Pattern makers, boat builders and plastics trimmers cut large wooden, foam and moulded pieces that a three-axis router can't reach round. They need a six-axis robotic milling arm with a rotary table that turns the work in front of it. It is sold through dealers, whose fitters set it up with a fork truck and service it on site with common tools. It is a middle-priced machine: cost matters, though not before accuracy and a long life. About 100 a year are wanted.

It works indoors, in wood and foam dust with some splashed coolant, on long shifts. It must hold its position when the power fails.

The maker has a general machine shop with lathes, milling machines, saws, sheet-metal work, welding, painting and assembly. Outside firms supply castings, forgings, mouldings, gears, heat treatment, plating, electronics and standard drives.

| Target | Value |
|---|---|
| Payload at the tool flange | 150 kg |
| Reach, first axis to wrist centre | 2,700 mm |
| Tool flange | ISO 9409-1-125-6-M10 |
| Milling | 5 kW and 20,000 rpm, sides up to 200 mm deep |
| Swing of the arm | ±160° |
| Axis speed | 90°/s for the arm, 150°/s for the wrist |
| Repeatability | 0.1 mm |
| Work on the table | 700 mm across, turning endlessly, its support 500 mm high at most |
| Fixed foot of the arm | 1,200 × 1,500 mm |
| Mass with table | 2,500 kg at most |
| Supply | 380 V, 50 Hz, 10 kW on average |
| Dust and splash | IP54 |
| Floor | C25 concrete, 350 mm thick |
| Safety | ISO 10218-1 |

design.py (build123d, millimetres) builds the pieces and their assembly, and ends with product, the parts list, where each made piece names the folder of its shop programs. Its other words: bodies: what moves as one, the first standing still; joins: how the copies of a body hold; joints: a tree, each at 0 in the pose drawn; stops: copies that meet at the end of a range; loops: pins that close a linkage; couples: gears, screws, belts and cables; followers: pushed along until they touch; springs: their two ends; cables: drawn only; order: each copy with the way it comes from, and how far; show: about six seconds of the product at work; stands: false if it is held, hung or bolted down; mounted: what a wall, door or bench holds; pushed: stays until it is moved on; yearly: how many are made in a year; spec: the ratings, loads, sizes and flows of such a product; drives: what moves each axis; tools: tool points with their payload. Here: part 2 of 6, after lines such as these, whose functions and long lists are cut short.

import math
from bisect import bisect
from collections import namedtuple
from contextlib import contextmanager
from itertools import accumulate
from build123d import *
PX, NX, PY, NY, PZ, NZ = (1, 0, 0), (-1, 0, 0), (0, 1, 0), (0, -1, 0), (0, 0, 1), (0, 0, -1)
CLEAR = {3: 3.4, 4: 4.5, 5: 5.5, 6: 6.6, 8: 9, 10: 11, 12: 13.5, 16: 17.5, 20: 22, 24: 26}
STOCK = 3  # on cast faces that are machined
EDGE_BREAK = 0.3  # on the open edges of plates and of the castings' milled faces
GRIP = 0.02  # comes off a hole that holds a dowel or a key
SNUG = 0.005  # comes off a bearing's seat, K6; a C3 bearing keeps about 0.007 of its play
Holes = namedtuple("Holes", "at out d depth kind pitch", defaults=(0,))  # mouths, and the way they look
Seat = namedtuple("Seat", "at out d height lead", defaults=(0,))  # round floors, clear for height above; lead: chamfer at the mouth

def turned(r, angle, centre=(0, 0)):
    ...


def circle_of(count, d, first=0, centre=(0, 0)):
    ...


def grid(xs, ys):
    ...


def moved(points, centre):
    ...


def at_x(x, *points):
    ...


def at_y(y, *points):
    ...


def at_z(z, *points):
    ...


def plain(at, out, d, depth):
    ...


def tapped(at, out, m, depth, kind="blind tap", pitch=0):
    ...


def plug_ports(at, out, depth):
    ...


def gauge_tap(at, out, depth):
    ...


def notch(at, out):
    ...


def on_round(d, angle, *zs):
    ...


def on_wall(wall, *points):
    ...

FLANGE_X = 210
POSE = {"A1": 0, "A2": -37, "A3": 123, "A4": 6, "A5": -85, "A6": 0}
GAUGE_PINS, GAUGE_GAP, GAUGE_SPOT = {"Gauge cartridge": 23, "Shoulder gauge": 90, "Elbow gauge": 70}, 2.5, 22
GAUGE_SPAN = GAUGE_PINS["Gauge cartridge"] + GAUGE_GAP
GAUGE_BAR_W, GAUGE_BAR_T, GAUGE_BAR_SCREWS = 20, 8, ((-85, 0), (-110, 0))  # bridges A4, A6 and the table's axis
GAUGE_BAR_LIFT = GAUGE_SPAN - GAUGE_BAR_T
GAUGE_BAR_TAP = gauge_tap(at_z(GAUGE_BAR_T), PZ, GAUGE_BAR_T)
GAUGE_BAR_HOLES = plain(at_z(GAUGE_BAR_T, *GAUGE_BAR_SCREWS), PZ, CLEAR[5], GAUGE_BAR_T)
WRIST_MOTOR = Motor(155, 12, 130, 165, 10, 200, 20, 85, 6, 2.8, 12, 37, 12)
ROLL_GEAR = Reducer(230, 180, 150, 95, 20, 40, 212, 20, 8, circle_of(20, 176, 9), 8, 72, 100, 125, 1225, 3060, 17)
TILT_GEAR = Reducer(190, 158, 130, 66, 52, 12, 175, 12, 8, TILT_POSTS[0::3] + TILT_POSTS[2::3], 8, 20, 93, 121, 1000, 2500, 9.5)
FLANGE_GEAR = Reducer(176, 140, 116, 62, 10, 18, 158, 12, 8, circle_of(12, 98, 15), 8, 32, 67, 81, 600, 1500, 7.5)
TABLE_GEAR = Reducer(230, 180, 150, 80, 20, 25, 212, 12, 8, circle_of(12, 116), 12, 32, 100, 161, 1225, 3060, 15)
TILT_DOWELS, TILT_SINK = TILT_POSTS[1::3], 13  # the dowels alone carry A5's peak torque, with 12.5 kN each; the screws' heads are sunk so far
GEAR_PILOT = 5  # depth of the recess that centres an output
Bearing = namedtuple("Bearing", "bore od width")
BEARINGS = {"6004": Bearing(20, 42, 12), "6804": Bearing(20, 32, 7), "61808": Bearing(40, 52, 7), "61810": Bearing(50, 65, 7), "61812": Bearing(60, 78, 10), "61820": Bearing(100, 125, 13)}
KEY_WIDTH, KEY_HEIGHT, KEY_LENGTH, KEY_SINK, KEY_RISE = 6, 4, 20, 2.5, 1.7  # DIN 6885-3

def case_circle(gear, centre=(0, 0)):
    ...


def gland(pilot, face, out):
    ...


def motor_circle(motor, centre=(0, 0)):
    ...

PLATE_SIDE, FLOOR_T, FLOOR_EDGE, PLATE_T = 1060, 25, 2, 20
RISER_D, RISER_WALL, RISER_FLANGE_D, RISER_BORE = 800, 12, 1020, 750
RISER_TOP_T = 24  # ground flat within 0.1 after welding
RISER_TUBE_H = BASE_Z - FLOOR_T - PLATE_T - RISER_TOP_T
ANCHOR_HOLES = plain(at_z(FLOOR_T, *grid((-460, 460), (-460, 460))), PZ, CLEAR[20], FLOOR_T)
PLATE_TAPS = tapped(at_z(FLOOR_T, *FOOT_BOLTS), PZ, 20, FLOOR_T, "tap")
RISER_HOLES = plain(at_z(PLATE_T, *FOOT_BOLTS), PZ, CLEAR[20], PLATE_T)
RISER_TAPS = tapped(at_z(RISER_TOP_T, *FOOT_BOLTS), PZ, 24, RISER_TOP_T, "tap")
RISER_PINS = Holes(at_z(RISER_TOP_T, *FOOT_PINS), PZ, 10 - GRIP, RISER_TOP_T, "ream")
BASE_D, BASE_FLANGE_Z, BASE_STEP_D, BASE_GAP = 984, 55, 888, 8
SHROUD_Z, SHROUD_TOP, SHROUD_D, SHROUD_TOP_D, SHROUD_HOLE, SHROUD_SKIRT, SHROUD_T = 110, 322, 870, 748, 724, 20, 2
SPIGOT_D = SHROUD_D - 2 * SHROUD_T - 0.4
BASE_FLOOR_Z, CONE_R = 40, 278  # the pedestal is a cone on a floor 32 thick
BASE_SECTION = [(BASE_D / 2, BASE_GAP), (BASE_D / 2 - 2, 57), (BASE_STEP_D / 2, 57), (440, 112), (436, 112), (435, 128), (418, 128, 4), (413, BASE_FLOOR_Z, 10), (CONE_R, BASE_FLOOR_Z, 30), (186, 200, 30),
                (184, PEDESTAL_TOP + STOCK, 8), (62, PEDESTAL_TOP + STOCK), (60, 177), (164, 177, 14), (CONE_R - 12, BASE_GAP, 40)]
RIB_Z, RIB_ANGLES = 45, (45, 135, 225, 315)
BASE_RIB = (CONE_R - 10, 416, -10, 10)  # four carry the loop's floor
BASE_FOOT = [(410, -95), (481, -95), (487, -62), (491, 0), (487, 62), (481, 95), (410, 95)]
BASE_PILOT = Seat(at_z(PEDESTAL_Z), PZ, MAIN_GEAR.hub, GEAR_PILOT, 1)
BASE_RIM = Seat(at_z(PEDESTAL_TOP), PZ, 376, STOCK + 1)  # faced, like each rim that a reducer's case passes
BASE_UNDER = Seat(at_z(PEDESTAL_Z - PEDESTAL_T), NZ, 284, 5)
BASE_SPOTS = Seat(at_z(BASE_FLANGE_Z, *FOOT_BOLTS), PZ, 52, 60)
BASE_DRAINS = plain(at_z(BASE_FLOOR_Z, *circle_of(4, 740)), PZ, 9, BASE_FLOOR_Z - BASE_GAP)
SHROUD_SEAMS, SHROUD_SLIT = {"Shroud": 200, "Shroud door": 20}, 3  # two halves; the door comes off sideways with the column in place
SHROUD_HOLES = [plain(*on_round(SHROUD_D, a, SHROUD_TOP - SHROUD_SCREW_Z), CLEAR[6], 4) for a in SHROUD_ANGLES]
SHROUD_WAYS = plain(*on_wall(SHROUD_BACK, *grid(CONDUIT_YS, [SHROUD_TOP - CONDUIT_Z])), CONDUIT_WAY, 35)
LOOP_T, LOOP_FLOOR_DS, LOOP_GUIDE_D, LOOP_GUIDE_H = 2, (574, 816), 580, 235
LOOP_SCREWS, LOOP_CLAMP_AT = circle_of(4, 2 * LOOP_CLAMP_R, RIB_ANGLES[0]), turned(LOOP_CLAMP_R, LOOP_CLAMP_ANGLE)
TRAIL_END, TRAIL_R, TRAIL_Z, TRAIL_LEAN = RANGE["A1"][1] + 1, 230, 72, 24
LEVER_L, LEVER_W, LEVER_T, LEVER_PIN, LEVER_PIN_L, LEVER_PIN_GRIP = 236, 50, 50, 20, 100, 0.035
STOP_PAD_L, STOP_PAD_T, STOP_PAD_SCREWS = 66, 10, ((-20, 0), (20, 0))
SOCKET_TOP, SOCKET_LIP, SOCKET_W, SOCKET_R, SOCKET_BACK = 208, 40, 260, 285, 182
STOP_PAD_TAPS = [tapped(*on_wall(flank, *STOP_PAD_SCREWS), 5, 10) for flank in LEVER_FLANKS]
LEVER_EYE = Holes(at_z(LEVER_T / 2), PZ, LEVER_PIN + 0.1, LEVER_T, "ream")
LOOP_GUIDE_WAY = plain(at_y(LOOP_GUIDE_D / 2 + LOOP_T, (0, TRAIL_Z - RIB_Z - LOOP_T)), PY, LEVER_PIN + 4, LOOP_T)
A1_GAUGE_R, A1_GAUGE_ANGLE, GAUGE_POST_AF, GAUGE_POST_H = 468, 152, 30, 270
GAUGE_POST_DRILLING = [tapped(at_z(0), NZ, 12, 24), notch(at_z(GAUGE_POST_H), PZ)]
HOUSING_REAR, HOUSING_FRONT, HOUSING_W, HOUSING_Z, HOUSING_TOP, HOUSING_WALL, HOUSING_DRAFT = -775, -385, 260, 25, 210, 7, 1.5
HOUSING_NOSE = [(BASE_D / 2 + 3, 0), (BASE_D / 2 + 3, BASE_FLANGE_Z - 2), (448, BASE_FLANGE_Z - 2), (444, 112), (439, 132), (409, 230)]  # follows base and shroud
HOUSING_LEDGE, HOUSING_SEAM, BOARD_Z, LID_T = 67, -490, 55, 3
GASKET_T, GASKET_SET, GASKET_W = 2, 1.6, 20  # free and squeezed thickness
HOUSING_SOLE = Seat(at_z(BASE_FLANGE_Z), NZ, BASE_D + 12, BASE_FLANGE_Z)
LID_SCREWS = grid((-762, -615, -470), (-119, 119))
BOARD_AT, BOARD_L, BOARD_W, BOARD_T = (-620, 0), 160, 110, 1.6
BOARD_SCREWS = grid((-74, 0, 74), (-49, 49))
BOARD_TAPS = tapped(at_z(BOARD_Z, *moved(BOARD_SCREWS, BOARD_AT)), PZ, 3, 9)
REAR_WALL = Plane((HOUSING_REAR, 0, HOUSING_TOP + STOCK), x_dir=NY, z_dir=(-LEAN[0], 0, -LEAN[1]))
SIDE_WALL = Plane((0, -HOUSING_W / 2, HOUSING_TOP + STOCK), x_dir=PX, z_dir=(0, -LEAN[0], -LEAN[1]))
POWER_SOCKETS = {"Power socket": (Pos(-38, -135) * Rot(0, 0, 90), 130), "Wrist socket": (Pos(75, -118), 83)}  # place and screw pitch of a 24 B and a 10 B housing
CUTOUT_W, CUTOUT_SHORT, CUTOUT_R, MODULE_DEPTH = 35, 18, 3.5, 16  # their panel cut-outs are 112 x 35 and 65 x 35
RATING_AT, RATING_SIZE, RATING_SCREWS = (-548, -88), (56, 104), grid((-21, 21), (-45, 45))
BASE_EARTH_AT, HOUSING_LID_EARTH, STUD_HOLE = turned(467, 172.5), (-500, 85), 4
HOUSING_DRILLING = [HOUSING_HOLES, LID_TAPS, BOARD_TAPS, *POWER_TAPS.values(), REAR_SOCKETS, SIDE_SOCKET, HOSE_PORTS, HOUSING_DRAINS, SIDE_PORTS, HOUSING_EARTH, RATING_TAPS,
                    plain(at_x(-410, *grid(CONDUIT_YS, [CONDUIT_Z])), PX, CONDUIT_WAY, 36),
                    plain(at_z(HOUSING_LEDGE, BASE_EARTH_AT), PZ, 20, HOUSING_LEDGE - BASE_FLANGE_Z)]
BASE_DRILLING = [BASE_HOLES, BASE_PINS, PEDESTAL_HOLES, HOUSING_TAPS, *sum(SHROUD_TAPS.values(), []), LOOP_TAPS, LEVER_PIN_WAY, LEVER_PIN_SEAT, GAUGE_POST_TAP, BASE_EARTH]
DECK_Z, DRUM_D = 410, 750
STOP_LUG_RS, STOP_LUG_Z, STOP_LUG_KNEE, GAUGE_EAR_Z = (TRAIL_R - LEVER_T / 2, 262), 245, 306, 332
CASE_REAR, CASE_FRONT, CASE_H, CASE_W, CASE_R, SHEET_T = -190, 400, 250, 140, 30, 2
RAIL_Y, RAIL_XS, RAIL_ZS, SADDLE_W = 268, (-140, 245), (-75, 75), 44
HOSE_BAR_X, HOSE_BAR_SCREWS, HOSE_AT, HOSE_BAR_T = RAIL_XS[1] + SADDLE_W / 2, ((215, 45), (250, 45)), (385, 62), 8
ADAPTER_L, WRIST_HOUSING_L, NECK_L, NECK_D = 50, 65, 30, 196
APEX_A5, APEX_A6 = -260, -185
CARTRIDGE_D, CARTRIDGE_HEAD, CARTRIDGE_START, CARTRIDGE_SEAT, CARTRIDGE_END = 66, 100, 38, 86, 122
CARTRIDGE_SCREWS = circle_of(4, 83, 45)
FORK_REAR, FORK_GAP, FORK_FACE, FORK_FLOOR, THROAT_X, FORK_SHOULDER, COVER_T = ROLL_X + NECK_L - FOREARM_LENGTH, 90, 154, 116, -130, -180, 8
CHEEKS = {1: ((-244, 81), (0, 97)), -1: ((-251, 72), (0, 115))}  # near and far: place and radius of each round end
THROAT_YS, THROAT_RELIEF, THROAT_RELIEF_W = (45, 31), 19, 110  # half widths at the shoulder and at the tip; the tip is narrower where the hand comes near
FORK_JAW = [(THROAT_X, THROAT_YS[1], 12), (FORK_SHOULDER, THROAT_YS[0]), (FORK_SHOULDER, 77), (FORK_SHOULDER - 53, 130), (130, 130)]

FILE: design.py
COLLAR_D, COLLAR_Z = 120, 78  # closes the floor and wall of the near cartridge's seat, where they overhang the throat
FORK_MOUTH = [*((x, -y, *r) for x, y, *r in FORK_JAW[::-1]), *FORK_JAW]
# A wedge on each slope of the throat meets the hand's flank squarely, with 4 degrees to give; A5's peak torque presses it with 8 MPa
THROAT_SLOPE = Vector(THROAT_X - FORK_SHOULDER, THROAT_RELIEF - THROAT_YS[0]).normalized()
TILT_BUFFER_AT = Vector(FORK_SHOULDER, THROAT_YS[0]) + THROAT_SLOPE * 28
TILT_BUFFER_SEATS = [Plane((TILT_BUFFER_AT.X, side * TILT_BUFFER_AT.Y, 0), x_dir=(THROAT_SLOPE.X, side * THROAT_SLOPE.Y, 0), z_dir=(-THROAT_SLOPE.Y, side * THROAT_SLOPE.X, 0)) for side in (1, -1)]
TILT_BUFFER, TILT_BUFFER_W, TILT_BUFFER_FOOT, TILT_BUFFER_SCREWS = [(-16, 0), (18, 0), (18, 12, 2), (-16, 29, 2)], 70, 4, ((11, -26), (11, 26))
FORK_SCREWS = (*grid((-62, 62), [0]), *grid((-60, 60), (-28, 28)))
FORK_DOWELS = circle_of(2, 124, 90)  # clock the fork to A4's notch on the neck, and share A4's peak torque with the screws' grip
GEAR_CHAMBER = [(-312, 40, 42), (-285, 49, 62), (-196, 49, 62)]  # half sizes
FORK_POCKETS = {1: (-288, -196, -50, 50), -1: (-275, -196, -50, 50)}
THROAT_ROOM, THROAT_ROOM_Z = (-182, -154, -22, 22), -54  # cores the throat's root out from the far belt chamber
HAND_SEAT = -58
TILT_SEAT = HAND_SEAT - TILT_GEAR.front
SUPPORT_Z = 98
SUPPORT_CLIP, SUPPORT_GROOVE = Bearing(98, 104.8, 2.5), 2.7  # SW 100
SUPPORT_CLIP_Z = SUPPORT_Z + BEARINGS["61820"].width + 0.8  # keeps A5's support bearing in its seat, with room for the cartridge's shim


def cover_screws(side):
    (x0, r0), (x1, r1) = CHEEKS[side]
    return (*(turned(r0 - 9, a, (x0, 0)) for a in (100, 145, 215, 260)), *(turned(r1 - 9, a, (x1, 0)) for a in (-95, -35, 35, 95)), *grid([(x0 + x1) / 2], (9 - (r0 + r1) / 2, (r0 + r1) / 2 - 9)))


def cartridge_seats(x, side):
    out = (0, 0, side)
    return [Seat(at_z(side * CARTRIDGE_SEAT, (x, 0)), out, CARTRIDGE_HEAD + 3, FORK_FACE - CARTRIDGE_SEAT), Seat(at_z(side * 16, (x, 0)), out, CARTRIDGE_D, CARTRIDGE_SEAT - 16, 0.5)]


FORK_NEAR = [*cartridge_seats(APEX_A6, 1), Seat(at_z(SUPPORT_Z), PZ, BEARINGS["61820"].od - SNUG, FORK_FLOOR - SUPPORT_Z, 0.5)]
FORK_FAR = [*cartridge_seats(APEX_A5, -1), Seat(at_z(TILT_SEAT), NZ, TILT_GEAR.od + 2, FORK_FLOOR + TILT_SEAT), Seat(at_z(1 - FORK_GAP), NZ, TILT_GEAR.body, 1 - FORK_GAP - TILT_SEAT, 0.5)]
FORK_PILOT = Seat(at_x(FORK_REAR + 11), NX, 80, 11, 0.5)
FORK_GLAND = gland(FORK_PILOT.d, at_x(FORK_REAR), NX)
FORK_OIL_PORTS = [plug_ports(at_y(side * 95, (-215, -45)), (0, side, 0), 47) for side in (-1, 1)]
NOSE_D, A5_GAUGE_R = 176, 133
A5_GAUGE_SPOT = Seat(at_z(-NOSE_D / 2 - GAUGE_SPAN, turned(A5_GAUGE_R, -POSE["A5"])), NZ, GAUGE_SPOT, STOCK + 1)
A5_GAUGE = gauge_tap(A5_GAUGE_SPOT.at, NZ, NOSE_D / 2 + GAUGE_SPAN - FORK_GAP - 2)
FORK_HOLES = plain(at_x(FORK_SHOULDER, *FORK_SCREWS), PX, CLEAR[12], FORK_SHOULDER - FORK_REAR)
FORK_PINS = Holes(at_x(FORK_REAR, *FORK_DOWELS), NX, 10.05, 12, "blind ream")
TILT_TAPS = tapped(at_z(TILT_SEAT, *case_circle(TILT_GEAR)), NZ, 8, -TILT_SEAT - FORK_GAP, "tap")
COVER_TAPS = {side: tapped(at_z(side * FORK_FACE, *cover_screws(side)), (0, 0, side), 5, 12) for side in CHEEKS}
TILT_BUFFER_TAPS = [tapped(*on_wall(seat, *TILT_BUFFER_SCREWS), 5, 10) for seat in TILT_BUFFER_SEATS]
TENSIONER_X, TENSIONER_YS, TENSIONER_TRAVEL, TENSIONER_FOOT, ROLLER_D = {1: -98, -1: -140}, (-14, 12), 14, 6, 24
TENSIONER_TAPS = {side: tapped(at_z(side * FORK_FLOOR, *((x, side * y) for y in TENSIONER_YS)), (0, 0, side), 6, 13) for side, x in TENSIONER_X.items()}
# Two tooling holes in line through both cheeks locate and hold the fork while A5's seats are cut; they are plugged afterwards
FORK_TOOLING = [plug_ports(at_z(side * FORK_FLOOR, (-112, -56), (-112, 56)), (0, 0, side), FORK_FLOOR - FORK_GAP) for side in CHEEKS]
FORK_DRILLING = [FORK_HOLES, FORK_PINS, TILT_TAPS, A5_GAUGE, *FORK_OIL_PORTS, *FORK_TOOLING, *TILT_BUFFER_TAPS, *TENSIONER_TAPS.values(), *COVER_TAPS.values(), Holes(at_x(-151), NX, BEARINGS["6804"].od - SNUG, 8, "blind ream"),
                 *(tapped(at_z(side * CARTRIDGE_SEAT, *moved(CARTRIDGE_SCREWS, (x, 0))), (0, 0, side), 6, 15) for x, side in ((APEX_A6, 1), (APEX_A5, -1)))]
COVER_SPOTS = {side: Seat(at_z(3, *cover_screws(side)), PZ, 10, COVER_T - 3) for side in CHEEKS}
COVER_HOLES = {side: plain(at_z(COVER_T, *cover_screws(side)), PZ, CLEAR[5], COVER_T) for side in CHEEKS}
COVER_PORT = plug_ports(at_z(COVER_T, (-288, 0), (-54, 0)), PZ, COVER_T)  # two sight holes into the belt chamber; they take no oil

TOOL_FLANGE_T = 18
NOSE_X = FLANGE_X - TOOL_FLANGE_T - FLANGE_GEAR.front - FLANGE_GEAR.flange
HAND_ROWS = [(-123, -98, 98, -83, 83, 5, 0), (40, -97, 97, -83, 83, 4.5, 0), (100, -89, 89, -86, 86, 2.6, 0), (135, -88, 88, -88, 88, 2.05, 0), (NOSE_X + STOCK, -88, 88, -88, 88, 2.05, 0)]
HAND_NEAR = [Seat(at_z(CARTRIDGE_SEAT), PZ, 116, STOCK + 1), Seat(at_z(36), PZ, CARTRIDGE_D, CARTRIDGE_SEAT - 36, 0.5)]
HAND_FAR = Seat(at_z(HAND_SEAT), NZ, TILT_GEAR.hub, GEAR_PILOT, 0.5)
HAND_RIM = Seat(at_z(HAND_SEAT - GEAR_PILOT), NZ, TILT_GEAR.body + 4, STOCK + 1)
HAND_NOSE = [Seat(at_x(127), PX, FLANGE_GEAR.body, NOSE_X - 127, 0.5), Seat(at_x(CARTRIDGE_SEAT), PX, CARTRIDGE_HEAD + 3, 42), Seat(at_x(14), PX, CARTRIDGE_D, CARTRIDGE_SEAT - 14, 0.5)]
NOSE_TAPS = tapped(at_x(NOSE_X, *case_circle(FLANGE_GEAR)), PX, 8, 20)
HAND_TAPS = tapped(at_z(HAND_SEAT, *TILT_GEAR.out), NZ, 8, 19)  # A5's screws engage 17 here and 18 in the fork: in A356-T6 they break before the thread strips
HAND_PINS = Holes(at_z(HAND_SEAT, *TILT_DOWELS), NZ, 10 - GRIP, 11, "blind ream")
CARRIER_PINS = Holes(at_z(0, *TILT_DOWELS), PZ, 10.02, TILT_GEAR.length, "ream")  # reducer and hand are screwed together and reamed as a pair, through four posts
HAND_OIL_PORTS = [*(plug_ports(at_y(side * 97, (10, 0)), (0, side, 0), 22) for side in (-1, 1)),
                  *(plug_ports(at_x(124, turned(89, a)), (0, *turned(1, a)), 39) for a in (150, 330))]
A6_GAUGE_ANGLE, TOOL_FLANGE_D = 225, 160
FLANGE_BAR = Plane((FLANGE_X - TOOL_FLANGE_T / 2, *turned(TOOL_FLANGE_D / 2 + GAUGE_BAR_LIFT, A6_GAUGE_ANGLE)), x_dir=PX, z_dir=(0, *turned(1, A6_GAUGE_ANGLE)))
A6_NOTCH = notch(*on_round(TOOL_FLANGE_D, A6_GAUGE_ANGLE + POSE["A6"], -TOOL_FLANGE_T / 2))
HAND_DRILLING = [NOSE_TAPS, HAND_TAPS, tapped(at_z(CARTRIDGE_SEAT, *CARTRIDGE_SCREWS), PZ, 6, 15), tapped(at_x(CARTRIDGE_SEAT, *CARTRIDGE_SCREWS), PX, 6, 15),
                 *HAND_OIL_PORTS, tapped(*on_wall(FLANGE_BAR, *GAUGE_BAR_SCREWS), 5, 11), notch(at_z(-NOSE_D / 2, (A5_GAUGE_R, 0)), NZ)]
ADAPTER_HOLES = plain(at_z(ADAPTER_L, *case_circle(ROLL_GEAR)), PZ, CLEAR[8], ADAPTER_L)
WRIST_HOUSING_HOLES = plain(at_z(WRIST_HOUSING_L, *case_circle(ROLL_GEAR)), PZ, CLEAR[8], WRIST_HOUSING_L)
NECK_HOLES = plain(at_z(NECK_L, *ROLL_GEAR.out), PZ, CLEAR[8], NECK_L)
NECK_TAPS = tapped(at_z(NECK_L, *FORK_SCREWS), PZ, 12, NECK_L, "tap")
NECK_PINS = Holes(at_z(NECK_L, *FORK_DOWELS), PZ, 10 - GRIP, 11, "blind ream")

# ---------------------------------------------------------------- tool; z from the flange's face, x up

TOOL_SCREWS, TOOL_PIN, TOOL_PILOT = circle_of(6, 125), turned(62.5, 30), 80  # ISO 9409-1-125-6-M10
FLANGE_SPOTS = Seat(at_z(-9, *FLANGE_GEAR.out), PZ, 14, 9)
FLANGE_HOLES = plain(at_z(0, *FLANGE_GEAR.out), PZ, CLEAR[8], TOOL_FLANGE_T)
FLANGE_TAPS = tapped(at_z(0, *TOOL_SCREWS), PZ, 10, 12)
FLANGE_PIN = Holes(at_z(0, TOOL_PIN), PZ, 10 - GRIP, 11, "blind ream")
SPOOL_L, SPOOL_D, SPOOL_WAIST, SPOOL_FOOT, SPOOL_HEAD = 190, 166, 104, 45, 35
SPOOL_HOLES = plain(at_z(SPOOL_FOOT, *TOOL_SCREWS), PZ, CLEAR[10], SPOOL_FOOT)
SPOOL_TAPS = tapped(at_z(SPOOL_L, *TOOL_SCREWS), PZ, 12, SPOOL_HEAD, "tap")  # the key reaches the flange screws through these
SPOOL_PIN = Holes(at_z(0, TOOL_PIN), NZ, 10.05, 12, "blind ream")
SPOOL_HEAD_PIN = Holes(at_z(SPOOL_L, TOOL_PIN), PZ, 10 - GRIP, 11, "blind ream")
SPOOL_FLAT, HOLDER_T = 78, 8
HOLDER_TAPS = tapped(at_y(SPOOL_FLAT, (-14, 26), (14, 26)), PY, 6, 14)
HOLDER_OUTLINE = [(-26, 10, 8), (125, 10, 8), (125, 62, 8), (62, 70, 10), (50, 125, 14), (-5, 125, 14), (-10, 62, 10), (-26, 48, 8)]
HOLDER_CLAMP, HOLDER_EYE = (82, 40), (22, 98)
BRACKET_W, BRACKET_H, BRACKET_T, SPINDLE_Z = 160, 170, 30, 300
CLAMP_T, CLAMP_XS, CLAMP_R, CLAMP_LUG, CLAMP_SLIT = 35, (-85, 50), 76, 98, 6
BRACKET_SCREWS = tuple(p for p in TOOL_SCREWS if abs(p[0]) < 40)
BRACKET_SPOTS = Seat(at_z(BRACKET_T - 13, *BRACKET_SCREWS), PZ, 20, 13)
BRACKET_HOLES = plain(at_z(BRACKET_T, *BRACKET_SCREWS), PZ, CLEAR[12], BRACKET_T)
CLAMP_YS = (-58, 58)
BRACKET_CLAMP_HOLES = plain(at_z(BRACKET_T, *grid([x + CLAMP_T / 2 for x in CLAMP_XS], CLAMP_YS)), PZ, CLEAR[10], BRACKET_T)
CLAMP_BACK = SPOOL_L + BRACKET_T - SPINDLE_Z
CLAMP_TAPS = tapped(at_x(CLAMP_BACK, *grid(CLAMP_YS, [CLAMP_T / 2])), NX, 10, 23)
CLAMP_PIN_YS = (-36, 36)
CLAMP_PINS = Holes(at_x(CLAMP_BACK, *grid(CLAMP_PIN_YS, [CLAMP_T / 2])), NX, 10 - GRIP, 11, "blind ream")
BRACKET_PILOT = Seat(at_z(GEAR_PILOT + 1), NZ, TOOL_PILOT, GEAR_PILOT + 1, 0.5)
BRACKET_PINS = [SPOOL_PIN, SPOOL_PIN._replace(at=at_z(BRACKET_T, *grid([x + CLAMP_T / 2 for x in CLAMP_XS], CLAMP_PIN_YS)), out=PZ)]
CLAMP_JAW = 24
CLAMP_PINCH = [plain(at_y(-CLAMP_JAW, (86, CLAMP_T / 2)), NY, CLEAR[8], CLAMP_JAW - CLAMP_SLIT / 2), tapped(at_y(CLAMP_JAW, (86, CLAMP_T / 2)), PY, 8, CLAMP_JAW - CLAMP_SLIT / 2, "tap")]
SPINDLE_D, SPINDLE_NOSE, SPINDLE_CAP, SPINDLE_TOP, COLLET_Z = 120, -185, 235, 340, -262
CLAMP_BORE = Seat(at_z(-0.3), PZ, SPINDLE_D, CLAMP_T + 0.3, 1)
NIPPLES, NIPPLE_H = ((-42, 0), (42, 0), (0, -42)), 16  # coolant in and out, purge air
CUTTER_D, CUTTER_TIP, FLUTE_L, FLUTE_LEAD = 16, -510, 220, 80  # in an ER32 collet
SPINDLE_RPM, CUTTER_RPM = 24000, 8000  # the tool table caps the inverter for each cutter: this long one whirls at 11000, so only short ones get the full speed

# ---------------------------------------------------------------- utility box; its floor is z = 0

RAIL_W, RAIL_H, RAIL_ENDS = 40, 60, (-170, 267)
BOX_SIDE, BOX_H, BOX_SHIFT, BOX_LIP, BEND_R = 400, 198, 80, 24, 2
BOX_X, BOX_FRONT_X = 25, 165
RAIL_DRILLING = [plain(at_y(RAIL_H, *grid(RAIL_XS, [0])), PY, CLEAR[10], RAIL_H), tapped(at_y(RAIL_H, (BOX_X + BOX_FRONT_X, 0)), PY, 8, 21)]
BOX_RAILS = [-z - BOX_SHIFT for z in RAIL_ZS]
TERMINALS_AT, VALVE_AT, FITTING_SPAN = (0, 90), (60, -70), 110
CLINCH_HOLE, BOX_EARTH = 5.4, (-80, 140)
LID_EARTH = (BOX_EARTH[0], -BOX_EARTH[1])
BOX_NUTS = plain(at_z(SHEET_T, *circle_of(2, FITTING_SPAN, 90, TERMINALS_AT), *circle_of(2, FITTING_SPAN, 0, VALVE_AT)), PZ, CLINCH_HOLE, SHEET_T)
BOX_LID_XS, BOX_LID_Z = (-150, 150), BOX_H - 14
BOX_LID_NUTS = [plain(at_y(side * BOX_SIDE / 2, *grid(BOX_LID_XS, [BOX_LID_Z])), (0, side, 0), CLINCH_HOLE, SHEET_T) for side in (-1, 1)]
LID_GAP, LID_WASHER = 0.5, Bearing(4.5, 12, 0.6)  # a rubber washer fills the gap at each screw, squeezed 17%
BOX_LID_SIDE = BOX_SIDE + 2 * (SHEET_T + LID_GAP)
GLAND_M, GLAND_HOLE, GLAND_L = 40, 40.5, 30  # a gland locks each conduit into the box
BOX_WAY = (-HOSE_AT[1] - BOX_SHIFT, HOSE_AT[0] - RAIL_Y - RAIL_H)

# ---------------------------------------------------------------- rotary table; z from the floor

TABLE_AT, TABLE_TURN = (1540, -1345), 2
STAND_SIDE, STAND_Z, STAND_T, STAND_FEET = 660, 40, 15, (-288, 288)
STAND_TAPS = tapped(at_z(STAND_T, *grid(STAND_FEET, STAND_FEET)), PZ, 12, STAND_T, "tap")
STAND_HOLES = plain(at_z(STAND_T, *grid((-310, 310), (-268, 268))), PZ, 11, STAND_T)
PILLAR_D, PILLAR_WALL, PILLAR_TOP = 330, 8, 352
RING_Z, RING_T, DRIVE_SEAT, DRIVE_MOTOR_Z, DRIVE_FLOOR, DRIVE_D = 305, 15, 335, 272, 298, 240
TABLE_OUT_Z = DRIVE_SEAT + TABLE_GEAR.flange + TABLE_GEAR.front
HUB_D, HUB_Z, PLATTER_D, PLATTER_Z, PLATTER_T = 294, 346, 780, 415, 15
DRIVE_SCREWS = circle_of(12, 268)  # hold about 4 kN m by friction, above the drive's peak
RING_TAPS = tapped(at_z(RING_T, *DRIVE_SCREWS), PZ, 8, RING_T, "tap")
DRIVE_HOLES = plain(at_z(DRIVE_SEAT, *DRIVE_SCREWS), PZ, CLEAR[8], DRIVE_SEAT - RING_Z - RING_T)
DRIVE_TAPS = tapped(at_z(DRIVE_SEAT, *case_circle(TABLE_GEAR)), PZ, 8, 18)
DRIVE_MOTOR_TAPS = tapped(at_z(DRIVE_MOTOR_Z, *motor_circle(WRIST_MOTOR)), NZ, 10, 16)
TABLE_EARTH = tapped(at_z(STAND_T, (50, 95)), PZ, 6, STAND_T, "tap")
HUB_HOLES = plain(at_z(PLATTER_Z, *TABLE_GEAR.out), PZ, CLEAR[12], PLATTER_Z - TABLE_OUT_Z)
PLATTER_HOLES = Holes(at_z(PLATTER_T, *TABLE_GEAR.out), PZ, CLEAR[12], PLATTER_T, "countersink")
PLATTER_PILOT = Holes(at_z(PLATTER_T), PZ, 40, PLATTER_T, "ream")
WORK_AT, WORK_SCREWS = (8, -10), ((-120, -20), (120, -20))
PLATTER_TAPS = tapped(at_z(PLATTER_T, *moved(WORK_SCREWS, WORK_AT)), PZ, 8, PLATTER_T, "tap")
PLATTER_MARK = notch(*on_round(PLATTER_D, 268, PLATTER_T / 2))
PILLAR_SOCKET_ANGLE, PILLAR_SOCKET_ZS = 30, (200, 150)
PILLAR_SOCKETS = tapped(*on_round(PILLAR_D, PILLAR_SOCKET_ANGLE, *PILLAR_SOCKET_ZS), 20, PILLAR_WALL + 1, "tap", 1.5)
HATCH_D, HATCH_Z, HATCH_H, HATCH_ARC = 130, 145, 154, 64  # a hand hole before the motor's plugs, the earth stud and the grease plugs
HAND_HOLE = Seat(at_y(PILLAR_D / 2 - 25, (0, HATCH_Z)), PY, HATCH_D, 26)
HATCH_TAPS = [tapped(*on_round(PILLAR_D, 90 + a, HATCH_Z - 62, HATCH_Z + 62), 5, PILLAR_WALL, "tap") for a in (-27, 27)]
HATCH_HOLES = [plain([tuple(Vector(at) + Vector(taps.out) * SHEET_T) for at in taps.at], taps.out, CLEAR[5], SHEET_T) for taps in HATCH_TAPS]
DRIVE_PORTS = plug_ports(at_z(DRIVE_MOTOR_Z, *circle_of(2, 168)), NZ, DRIVE_FLOOR - DRIVE_MOTOR_Z)  # grease in and out
TABLE_BAR = Plane((0, HUB_D / 2 + GAUGE_BAR_LIFT, TABLE_OUT_Z), x_dir=PZ, z_dir=PY)
TABLE_BAR_TAPS = tapped(*on_wall(TABLE_BAR, *GAUGE_BAR_SCREWS), 5, PILLAR_WALL, "tap")
TABLE_FLAT_Z = 250
TABLE_NOTCH = notch(*on_round(HUB_D, 90, TABLE_OUT_Z))
WORK_W, WORK_CHEEK = 196, [(-135, 30), (-135, 135, 8), (-70, 165, 60), (40, 210, 14), (75, 206, 14), (130, 140, 20), (130, 30)]


# ---------------------------------------------------------------- lofted bodies

def outline_at(x, y0, y1, z0, z1, n, mid, slope, side):
    """The outline across X at x: y0 to y1 wide at height mid, z0 to z1 high. n: 2 an ellipse, 3 full, 6 nearly square; (above, below) if they differ. Both halves lean in from mid by slope, the draft."""
    y, half, edges = (y0 + y1) / 2, (y1 - y0) / 2, []
    for high, power in zip((z1 - mid, z0 - mid), n if isinstance(n, tuple) else (n, n)):
        if abs(high) < 1e-6:
            edges.append(Edge.make_line((x, y1, mid), (x, y0, mid)))
            continue
        lean = min(slope * abs(high), 0.6 * half)
        turns = [k * math.pi / 400 for k in range(401)]
        rise = [abs(math.sin(t)) ** (2 / power) if 0 < k < 400 else 0 for k, t in enumerate(turns)]
        fine = [Vector(x, y + (half - lean * r) * math.copysign(abs(math.cos(t)) ** (2 / power), math.cos(t)), mid + high * r) for t, r in zip(turns, rise)]
        run = [0, *accumulate((b - a).length for a, b in zip(fine, fine[1:]))]
        spots = [(bisect(run, s := run[-1] * k / 12) - 1, s) for k in range(1, 12)]
        points = [fine[0], *(fine[i] + (fine[i + 1] - fine[i]) * ((s - run[i]) / (run[i + 1] - run[i])) for i, s in spots), fine[-1]]
        ways = [Vector(0, -lean, way * high).normalized() * (run[-1] / 12) for way in (1, -1)]
        edges.append(Edge.make_spline(points, ways, parameters=list(range(13)), scale=False))
    return Wire([edges[side < 0], Edge.make_line((x, y0, mid), (x, y1, mid))] if side else edges)


def rounded(s, depth, how):
    """Rows that close the end s over depth: a "dome", a barrel about "y" or "z" (which narrows at its tip, for draft), or "flat" with an edge of that radius."""
    x, y0, y1, z0, z1, n, mid = s
    y, out = (y0 + y1) / 2, []
    for f in (0.12, 0.2, 0.3, 0.4, 0.5, 0.6, 0.7, 0.8, 0.87, 0.93, 0.97, 0.99, 1):
        fy, fz = {"dome": (f, f), "y": (1, f), "z": (f, 1 - (1 - f) ** 4 * 1.3), "flat": (1, 1)}[how]
        edge = abs(depth) * (1 - f) * (how == "flat")
        out.append((x + depth * (1 - math.sqrt(1 - f * f)), y + (y0 - y) * fy + edge, y + (y1 - y) * fy - edge, mid + (z0 - mid) * fz + edge, mid + (z1 - mid) * fz - edge, n, mid))
    return out


def even(rows):
    """Rows at even steps, on curves that pass through the given ones and never overshoot them: a loft through uneven sections bulges."""
    flat = [(*r[:5], *(r[5] if isinstance(r[5], tuple) else (r[5], r[5])), r[6]) for r in rows]
    steps = [math.hypot(b[0] - a[0], max(abs(v - u) for u, v in zip(a[1:5], b[1:5]))) for a, b in zip(flat, flat[1:])]
    rates = [[(v - u) / h for u, v in zip(a, b)] for a, b, h in zip(flat, flat[1:], steps)]
    slopes = [rates[0], *([2 * p * q / (p + q) if p * q > 0 else 0 for p, q in zip(a, b)] for a, b in zip(rates, rates[1:])), rates[-1]]
    out, count = [], min(max(round(sum(steps) / 15), 20), 40)
    for i in range(count):
        s, k = i * sum(steps) / (count - 1), 0
        while k < len(steps) - 1 and s > steps[k]:
            s, k = s - steps[k], k + 1
        t, h = s / steps[k], steps[k]
        r = [(1 + 2 * t) * (1 - t) ** 2 * a + t * (1 - t) ** 2 * h * p + t * t * (3 - 2 * t) * b + t * t * (t - 1) * h * q for a, b, p, q in zip(flat[k], flat[k + 1], slopes[k], slopes[k + 1])]
        out.append((*r[:5], (r[5], r[6]), r[7]))
    return out


def laid(rows, wall, start, end, past):
    rows = [(*r[:5], r[5] if len(r) > 5 else 2.5, r[6] if len(r) > 6 else (r[3] + r[4]) / 2) for r in rows]
    if wall:
        slope = lambda k, i: (rows[min(k + 1, len(rows) - 1)][i] - rows[max(k - 1, 0)][i]) / (rows[min(k + 1, len(rows) - 1)][0] - rows[max(k - 1, 0)][0])
        rows = [(r[0], *(r[i] + wall * math.hypot(1, slope(k, i)) * (1 if i % 2 else -1) for i in range(1, 5)), *r[5:]) for k, r in enumerate(rows)]
    for way, how in ((1, start), (-1, end)):
        first, rest = (rows[0], rows[1:]) if way > 0 else (rows[-1], rows[-2::-1])
        first = (first[0] + way * (wall if how else -past * bool(wall)), *first[1:])
        rows = ((rounded(first, way * max(how[0] - wall, 1), how[1]) if how else [first]) + rest)[::way]
    return even(rows)


def body(rows, wall=0.0, start=None, end=None, side=0, past=1.0, draft=1.5, at=Plane.XY):
    """A smooth solid along X through rows (x, y0, y1, z0, z1, n, mid); n and mid may be left off; mid = z0 (a flat bottom) is for solid bodies with square or dome ends only.
    start, end: (depth, "dome", "y", "z" or "flat") closes that end inside the first or last x, round or with an edge radius, and the next row lies further in than depth; None cuts it square and leaves it open.
    With wall: the room inside, which runs past an open end. side: 1 or -1 gives only what lies above or below mid; a room then reaches 1 past it, so that a half shell is the one less the other. at: where X, Y and Z lie."""
    rows = [(*r[:6], r[6] - side * bool(wall)) for r in laid(rows, wall, start, end, past)]
    near = [(rows[max(k - 1, 0)], rows[min(k + 1, len(rows) - 1)]) for k in range(len(rows))]
    steep = [min(math.hypot(1, max(abs(b[1] - a[1]), abs(b[2] - a[2])) / (b[0] - a[0])), 4) for a, b in near]
    return Solid.make_loft([at * outline_at(*r, math.tan(math.radians(draft)) * s, side) for r, s in zip(rows, steep)])


# ---------------------------------------------------------------- features

def figure(corners, plane=Plane.XY):
    """A sketch through corners (x, y) or (x, y, radius)."""
    points = [c[:2] for c in corners]
    if sum(a[0] * b[1] - a[1] * b[0] for a, b in zip(points, points[1:] + points[:1])) < 0:
        points.reverse()
    with BuildSketch() as sketch:
        Polygon(*points, align=None)
        for corner in corners:
            if len(corner) > 2:
                fillet(sketch.vertices().sort_by_distance((*corner[:2], 0))[0], corner[2])
    return plane * sketch.sketch


def oblong(x0, x1, y0, y1, r=0, plane=Plane.XY):
    return figure([(x, y, r) if r else (x, y) for x, y in ((x0, y0), (x1, y0), (x1, y1), (x0, y1))], plane)


def two_rounds(ends, inset, plane=Plane.XY):
    """The outline round two circles on the x axis."""
    (x0, r0), (x1, r1) = ((x, r - inset) for x, r in ends)
    a = 90 + math.degrees(math.asin((r1 - r0) / (x1 - x0)))
    with BuildSketch() as sketch:
        with BuildLine():
            ThreePointArc(turned(r1, -a, (x1, 0)), (x1 + r1, 0), turned(r1, a, (x1, 0)))
            Line(turned(r1, a, (x1, 0)), turned(r0, a, (x0, 0)))
            ThreePointArc(turned(r0, a, (x0, 0)), (x0 - r0, 0), turned(r0, -a, (x0, 0)))
            Line(turned(r0, -a, (x0, 0)), turned(r1, -a, (x1, 0)))
        make_face()
    return plane * sketch.sketch


def level(z):
    return Plane.XY.offset(z)


def side_view(y):
    return Plane.XZ.offset(-y)


def end_view(x):
    return Plane.YZ.offset(x)


def rod(at, way, d, length, end_d=None):
    plane = Plane(at, z_dir=way)
    return Solid.make_cone(d / 2, end_d / 2, length, plane) if end_d else Solid.make_cylinder(d / 2, length, plane)


def spun(corners, at=(0, 0, 0), way=PZ):
    """A round body from its half section (r, z) or (r, z, radius)."""
    return Plane(at, z_dir=way) * Solid.revolve(figure(corners, Plane.XZ).face(), 360, Axis.Z)

def stepped(*corners):
    """A half section (r, z) from corners (diameter, z) or (diameter, z, chamfer)."""
    points, out = [Vector(c[0] / 2, c[1]) for c in corners], []
    for k, (corner, p) in enumerate(zip(corners, points)):
        out += [p + (q - p).normalized() * corner[2] for q in (points[k - 1], points[(k + 1) % len(points)])] if len(corner) > 2 else [p]
    return [(p.X, p.Y) for p in out]


def sleeve(bore, od, z0, z1):
    return oblong(bore / 2, od / 2, z0, z1, plane=Plane.XZ)


def outer_rim(piece, z):
    return piece.edges().filter_by(GeomType.CIRCLE).filter_by_position(Axis.Z, z - 0.1, z + 0.1).sort_by(SortBy.RADIUS)[-1]


def ear(r0, r1, width, angle, z, centre=(0, 0)):
    """A tongue that stands out from a hub, round about r1."""
    with BuildSketch(level(z)) as sketch:
        with Locations(turned((r0 + r1) / 2, angle, centre)):
            SlotCenterToCenter(r1 - r0, width, rotation=angle)
    return sketch.sketch


def past(at, out, size=1200):
    """What a facing cut takes away."""
    return rod(at, out, size, 20)


def drill_size(holes):
    """Diameter and full depth of the drill that starts these holes."""
    if holes.pitch:
        return round(holes.d - holes.pitch + 0.01, 1), holes.depth + 3 * holes.pitch * (holes.kind == "blind tap")
    if "ream" in holes.kind:
        return round(holes.d - 0.17, 1), holes.depth + 0.5 * (holes.kind == "blind ream")
    return holes.d, holes.depth


def drilled(*patterns):
    """The rooms of holes; blind ones end in the drill's point."""
    rooms = []
    for holes in patterns:
        (core, deep), r = drill_size(holes), holes.d / 2
        mouth = [(0, 1), (2 * r, 1), (2 * r, 0), (r, -r)] if holes.kind == "countersink" else [(0, 1), (r, 1)]
        if "blind" in holes.kind:
            foot = ([(r, -holes.depth), (core / 2, -holes.depth), (core / 2, -deep)] if holes.pitch else [(r, -deep)]) + [(0, -deep - 0.3 * core)]
        else:
            foot = [(r, -deep - 1), (0, -deep - 1)]
        rooms += [spun(mouth + foot, at, holes.out) for at in holes.at]
    return rooms


def milled(*seats):
    """The rooms of round seats, with their lead-in."""
    rooms = []
    for seat in seats:
        r, h, c = seat.d / 2, seat.height, seat.lead
        mouth = [(r, h - c), (r + c + 0.2, h + 0.2), (0, h + 0.2)] if c else [(r, h), (0, h)]
        rooms += [spun([(0, 0), (r, 0), *mouth], at, seat.out) for at in seat.at]
    return rooms


def key_outline(d, z, length=KEY_LENGTH, width=KEY_WIDTH):
    """On the floor of a keyseat that looks along +x."""
    with BuildSketch(Plane((d / 2 - KEY_SINK, 0, z), x_dir=PZ, z_dir=PX)) as sketch:
        SlotOverall(length, width)
    return sketch.sketch


def channel(width, leg, radius, plane):
    """A bent U, outside sizes, with its web on the plane's x axis."""
    w, t = width / 2, SHEET_T
    return figure([(-w, leg), (-w, 0, radius + t), (w, 0, radius + t), (w, leg), (w - t, leg), (w - t, t, radius), (t - w, t, radius), (t - w, leg)], plane)


# ---------------------------------------------------------------- riser

def make_floor_plate():
    with BuildPart() as plate:
        with BuildSketch(Plane.YZ):
            with Locations((0, FLOOR_T / 2)):
                RectangleRounded(PLATE_SIDE, FLOOR_T, FLOOR_EDGE)
        extrude(amount=PLATE_SIDE / 2, both=True)
        add(drilled(ANCHOR_HOLES, PLATE_TAPS), mode=Mode.SUBTRACT)
    return plate.part


def make_riser_foot():
    with BuildPart() as flange:
        revolve(sleeve(RISER_BORE, RISER_FLANGE_D, 0, PLATE_T), Axis.Z)
        chamfer(flange.edges().filter_by(GeomType.CIRCLE), EDGE_BREAK)
        add(drilled(RISER_HOLES), mode=Mode.SUBTRACT)
    return flange.part


def make_riser_tube():
    with BuildPart() as tube:
        revolve(sleeve(RISER_D - 2 * RISER_WALL, RISER_D, 0, RISER_TUBE_H), Axis.Z)
    return tube.part


def make_riser_top():
    with BuildPart() as flange:
        revolve(sleeve(RISER_BORE, RISER_FLANGE_D, 0, RISER_TOP_T), Axis.Z)
        chamfer(flange.edges().filter_by(GeomType.CIRCLE), EDGE_BREAK)
        add(drilled(RISER_TAPS, RISER_PINS), mode=Mode.SUBTRACT)
    return flange.part


# ---------------------------------------------------------------- base

def leaning(z, offset):
    """How far from the socket's middle a face of the thrown lever lies at that height."""
    lean = math.radians(TRAIL_LEAN)
    return (z - TRAIL_Z) * math.tan(lean) + offset / math.cos(lean)


def stop_pocket():
    lip, mouth, half = leaning(SOCKET_TOP - SOCKET_LIP, LEVER_W / 2), leaning(SOCKET_TOP + 1, LEVER_W / 2), LEVER_T / 2 + 1
    with BuildPart() as pocket:
        flank = [(lip - 20, 32, 5), (lip, SOCKET_TOP - SOCKET_LIP), (mouth, SOCKET_TOP + 1)]
        extrude(figure([*flank, *((-x, *rest) for x, *rest in flank[::-1])], side_view(TRAIL_R)), LEVER_T, both=True)
        extrude(oblong(-SOCKET_W, SOCKET_W, TRAIL_R - half, TRAIL_R + half, plane=level(30)), SOCKET_TOP, taper=-1.2, mode=Mode.INTERSECT)
    return pocket.part


def stop_socket():
    with BuildPart() as socket:
        extrude(oblong(-SOCKET_W / 2, SOCKET_W / 2, 110, 300, plane=level(20)), SOCKET_TOP - 20, taper=1.5)
        revolve(figure([(CONE_R - 4, 20), (SOCKET_R + 0.5, 20), (SOCKET_R - 4, SOCKET_TOP), (166, SOCKET_TOP)], Plane.XZ), Axis.Z, mode=Mode.INTERSECT)
        extrude(oblong(-82, 82, SOCKET_BACK, 262, 12, level(BASE_GAP + 6)), 150, taper=-1.5)  # shuts the pocket inside the cone
    return socket.part


def base_casting():
    with BuildPart() as base:
        revolve(figure(BASE_SECTION, Plane.XZ), Axis.Z)
        add([stop_socket(), rod((*LOOP_CLAMP_AT, RIB_Z), NZ, 30, 24, 34)])
        add(stop_pocket(), mode=Mode.SUBTRACT)
        for angle in RIB_ANGLES:
            turn = Rot(0, 0, angle)
            extrude(turn * figure(BASE_FOOT, level(BASE_GAP + 1)), -BASE_GAP - 1 - STOCK, taper=5)
            extrude(turn * oblong(*BASE_RIB, plane=level(RIB_Z)), -10, taper=-5)
    return base.part


def make_base():
    with BuildPart() as base:
        add(base_casting())
        add(past((0, 0, 0), NZ), mode=Mode.SUBTRACT)
        revolve(sleeve(BASE_STEP_D, BASE_D + 10, BASE_FLANGE_Z, SHROUD_Z), Axis.Z, mode=Mode.SUBTRACT)
        revolve(sleeve(SPIGOT_D, BASE_D, SHROUD_Z, SHROUD_Z + 30), Axis.Z, mode=Mode.SUBTRACT)
        for z in (BASE_FLANGE_Z, SHROUD_Z):
            chamfer(outer_rim(base.part, z), EDGE_BREAK)
        add(milled(BASE_RIM), mode=Mode.SUBTRACT)
        add(milled(BASE_PILOT, BASE_UNDER, BASE_SPOTS), mode=Mode.SUBTRACT)
        add(drilled(BASE_DRAINS, *BASE_DRILLING), mode=Mode.SUBTRACT)
    return base.part


def shroud_line(inset):
    """The shroud's outside, or a line inside it; it is spun with its top on z = 0."""
    high, rim, top = SHROUD_TOP - SHROUD_Z, SHROUD_D / 2, SHROUD_TOP_D / 2
    slant = math.atan2(rim - top, high - SHROUD_SKIRT)
    return [(SHROUD_HOLE / 2, inset), (top - inset * math.tan(math.pi / 4 - slant / 2), inset, 8 - inset), (rim - inset, high - SHROUD_SKIRT + inset * math.tan(slant / 2), 12 - inset), (rim - inset, high)]


def shroud_half(*holes):
    with BuildPart() as shroud:
        revolve(figure(shroud_line(0) + shroud_line(SHROUD_T)[::-1], Plane.XZ), Axis.Z, 180)
        extrude(oblong(-SHROUD_D, SHROUD_D, -SHROUD_SLIT, SHROUD_SLIT / 2), SHROUD_TOP, mode=Mode.SUBTRACT)
        add(drilled(*holes), mode=Mode.SUBTRACT)
    return shroud.part


def make_shroud():
    return shroud_half(*SHROUD_HOLES, SHROUD_WAYS)


def make_shroud_door():
    return shroud_half(*SHROUD_HOLES)


def make_loop_floor():
    with BuildPart() as floor:
        with BuildSketch():
            Circle(LOOP_FLOOR_DS[1] / 2)
            Circle(LOOP_FLOOR_DS[0] / 2, mode=Mode.SUBTRACT)
            with Locations(*LOOP_SCREWS, LOOP_CLAMP_AT):
                Circle(CLEAR[6] / 2, mode=Mode.SUBTRACT)
        extrude(amount=LOOP_T)
    return floor.part


def make_loop_guide():
    with BuildPart() as guide:
        revolve(sleeve(LOOP_GUIDE_D, LOOP_GUIDE_D + 2 * LOOP_T, 0, LOOP_GUIDE_H), Axis.Z)
        add(drilled(LOOP_GUIDE_WAY), mode=Mode.SUBTRACT)
    return guide.part


def make_stop_lever():
    with BuildPart() as lever:
        extrude(oblong(-LEVER_W / 2, LEVER_L, -LEVER_W / 2, LEVER_W / 2), LEVER_T / 2, both=True)
        add(drilled(LEVER_EYE, *STOP_PAD_TAPS), mode=Mode.SUBTRACT)
    return lever.part


def make_gauge_post():
    with BuildPart() as post:
        extrude(hexagon(GAUGE_POST_AF, 0), GAUGE_POST_H)
        add(drilled(*GAUGE_POST_DRILLING), mode=Mode.SUBTRACT)
    return post.part


def make_gauge_bar():
    half = GAUGE_BAR_W / 2
    with BuildPart() as bar:
        extrude(oblong(GAUGE_BAR_SCREWS[-1][0] - half, half, -half, half, 4), GAUGE_BAR_T)
        add(drilled(GAUGE_BAR_HOLES, GAUGE_BAR_TAP), mode=Mode.SUBTRACT)
    return bar.part


def panel_cutouts():
    """Their outlines, just inside the rear wall."""
    for at, pitch in POWER_SOCKETS.values():
        socket, half = Location(REAR_WALL) * at, (pitch - CUTOUT_SHORT) / 2
        inside = Plane(socket.position + (HOUSING_WALL + 2, 0, 0), x_dir=NY, z_dir=NX)
        yield inside * (Rot(at.orientation) * oblong(-CUTOUT_W / 2, CUTOUT_W / 2, -half, half, CUTOUT_R).face())


def housing_casting():
    top, w, t = HOUSING_TOP + STOCK, HOUSING_W / 2, HOUSING_WALL
    with BuildPart() as room:
        extrude(oblong(HOUSING_REAR + t, HOUSING_FRONT, t - w, w - t, 10, level(top)), HOUSING_Z + t - top, taper=HOUSING_DRAFT)
        add(spun([(0, 0), *((r + t, HOUSING_LEDGE if 0 < z < HOUSING_LEDGE else z) for r, z in HOUSING_NOSE), (0, HOUSING_NOSE[-1][1])]), mode=Mode.SUBTRACT)
        for x, y in LID_SCREWS:  # bosses, run into the nearest walls
            extrude(oblong(x - (20 if x < HOUSING_REAR + 20 else 7), x + 7, y - math.copysign(7, y), y + math.copysign(20, y), 6, level(top)), HOUSING_Z - top, taper=-1, mode=Mode.SUBTRACT)
        add([rod(p, NZ, 9, BOARD_Z - HOUSING_Z, 13) for p in BOARD_TAPS.at], mode=Mode.SUBTRACT)
    with BuildPart() as housing:
        extrude(oblong(HOUSING_REAR, HOUSING_FRONT + 15, -w, w, 14, level(top)), HOUSING_Z - top, taper=HOUSING_DRAFT)
        add(spun([(0, 0), *HOUSING_NOSE, (0, HOUSING_NOSE[-1][1])]), mode=Mode.SUBTRACT)
        add(room.part, mode=Mode.SUBTRACT)
        seam = extrude(oblong(HOUSING_SEAM - 3, HOUSING_SEAM, -top, 1, plane=SIDE_WALL.offset(1)), -2, mode=Mode.PRIVATE)
        add([seam, seam.mirror(Plane.XZ)], mode=Mode.SUBTRACT)
        extrude(list(panel_cutouts()), HOUSING_WALL + 4, dir=NX, mode=Mode.SUBTRACT)
    return housing.part


def make_connector_housing():
    with BuildPart() as housing:
        add(housing_casting())
        add([past((HOUSING_REAR, 0, HOUSING_TOP), PZ), *milled(HOUSING_SOLE)], mode=Mode.SUBTRACT)
        add(drilled(*HOUSING_DRILLING), mode=Mode.SUBTRACT)
    return housing.part


def lid_outline():
    with BuildSketch() as outline:
        add(oblong(HOUSING_REAR, HOUSING_FRONT + 15, -HOUSING_W / 2, HOUSING_W / 2, 14))
        Circle(HOUSING_NOSE[-1][0] + 5, mode=Mode.SUBTRACT)
        with Locations(*LID_SCREWS):
            Circle(CLEAR[5] / 2, mode=Mode.SUBTRACT)
    return outline.sketch


def make_housing_lid():
    with BuildPart() as lid:
        extrude(lid_outline(), LID_T)
        add(rod((*HOUSING_LID_EARTH, 0), PZ, STUD_HOLE, LID_T), mode=Mode.SUBTRACT)
    return lid.part


def make_housing_gasket():
    w = HOUSING_W / 2 - GASKET_W
    with BuildPart() as gasket:
        extrude(lid_outline(), GASKET_T)
        extrude(oblong(HOUSING_REAR + GASKET_W, -HOUSING_NOSE[-1][0] - GASKET_W, -w, w, 8), GASKET_T, mode=Mode.SUBTRACT)
    return gasket.part


def make_rating_plate():
    with BuildPart() as plate:
        with BuildSketch():
            RectangleRounded(*RATING_SIZE, 5)
            with Locations(*RATING_SCREWS):
                Circle(CLEAR[4] / 2, mode=Mode.SUBTRACT)
        extrude(amount=SHEET_T)
    return plate.part


def make_resolver_board():
    with BuildPart() as board:
        with BuildSketch():
            Rectangle(BOARD_L, BOARD_W)
            with Locations(*BOARD_SCREWS):
                Circle(1.6, mode=Mode.SUBTRACT)
        extrude(amount=BOARD_T)
    return board.part


# ---------------------------------------------------------------- column

def stop_lug_outline(r):
    """Across the lug at that radius; at the end of A1's travel a flank lies flat on the lever's pad."""
    over = math.radians(TRAIL_END - 180)
    foot, knee = ((leaning(z, -LEVER_W / 2 - STOP_PAD_T) - r * math.sin(over)) / math.cos(over) for z in (STOP_LUG_Z, STOP_LUG_KNEE))
    flank = [(foot, STOP_LUG_Z), (knee, STOP_LUG_KNEE), (knee, DECK_Z - 5)]
    return figure([*flank, *((-x, z) for x, z in flank[::-1])], side_view(-r))
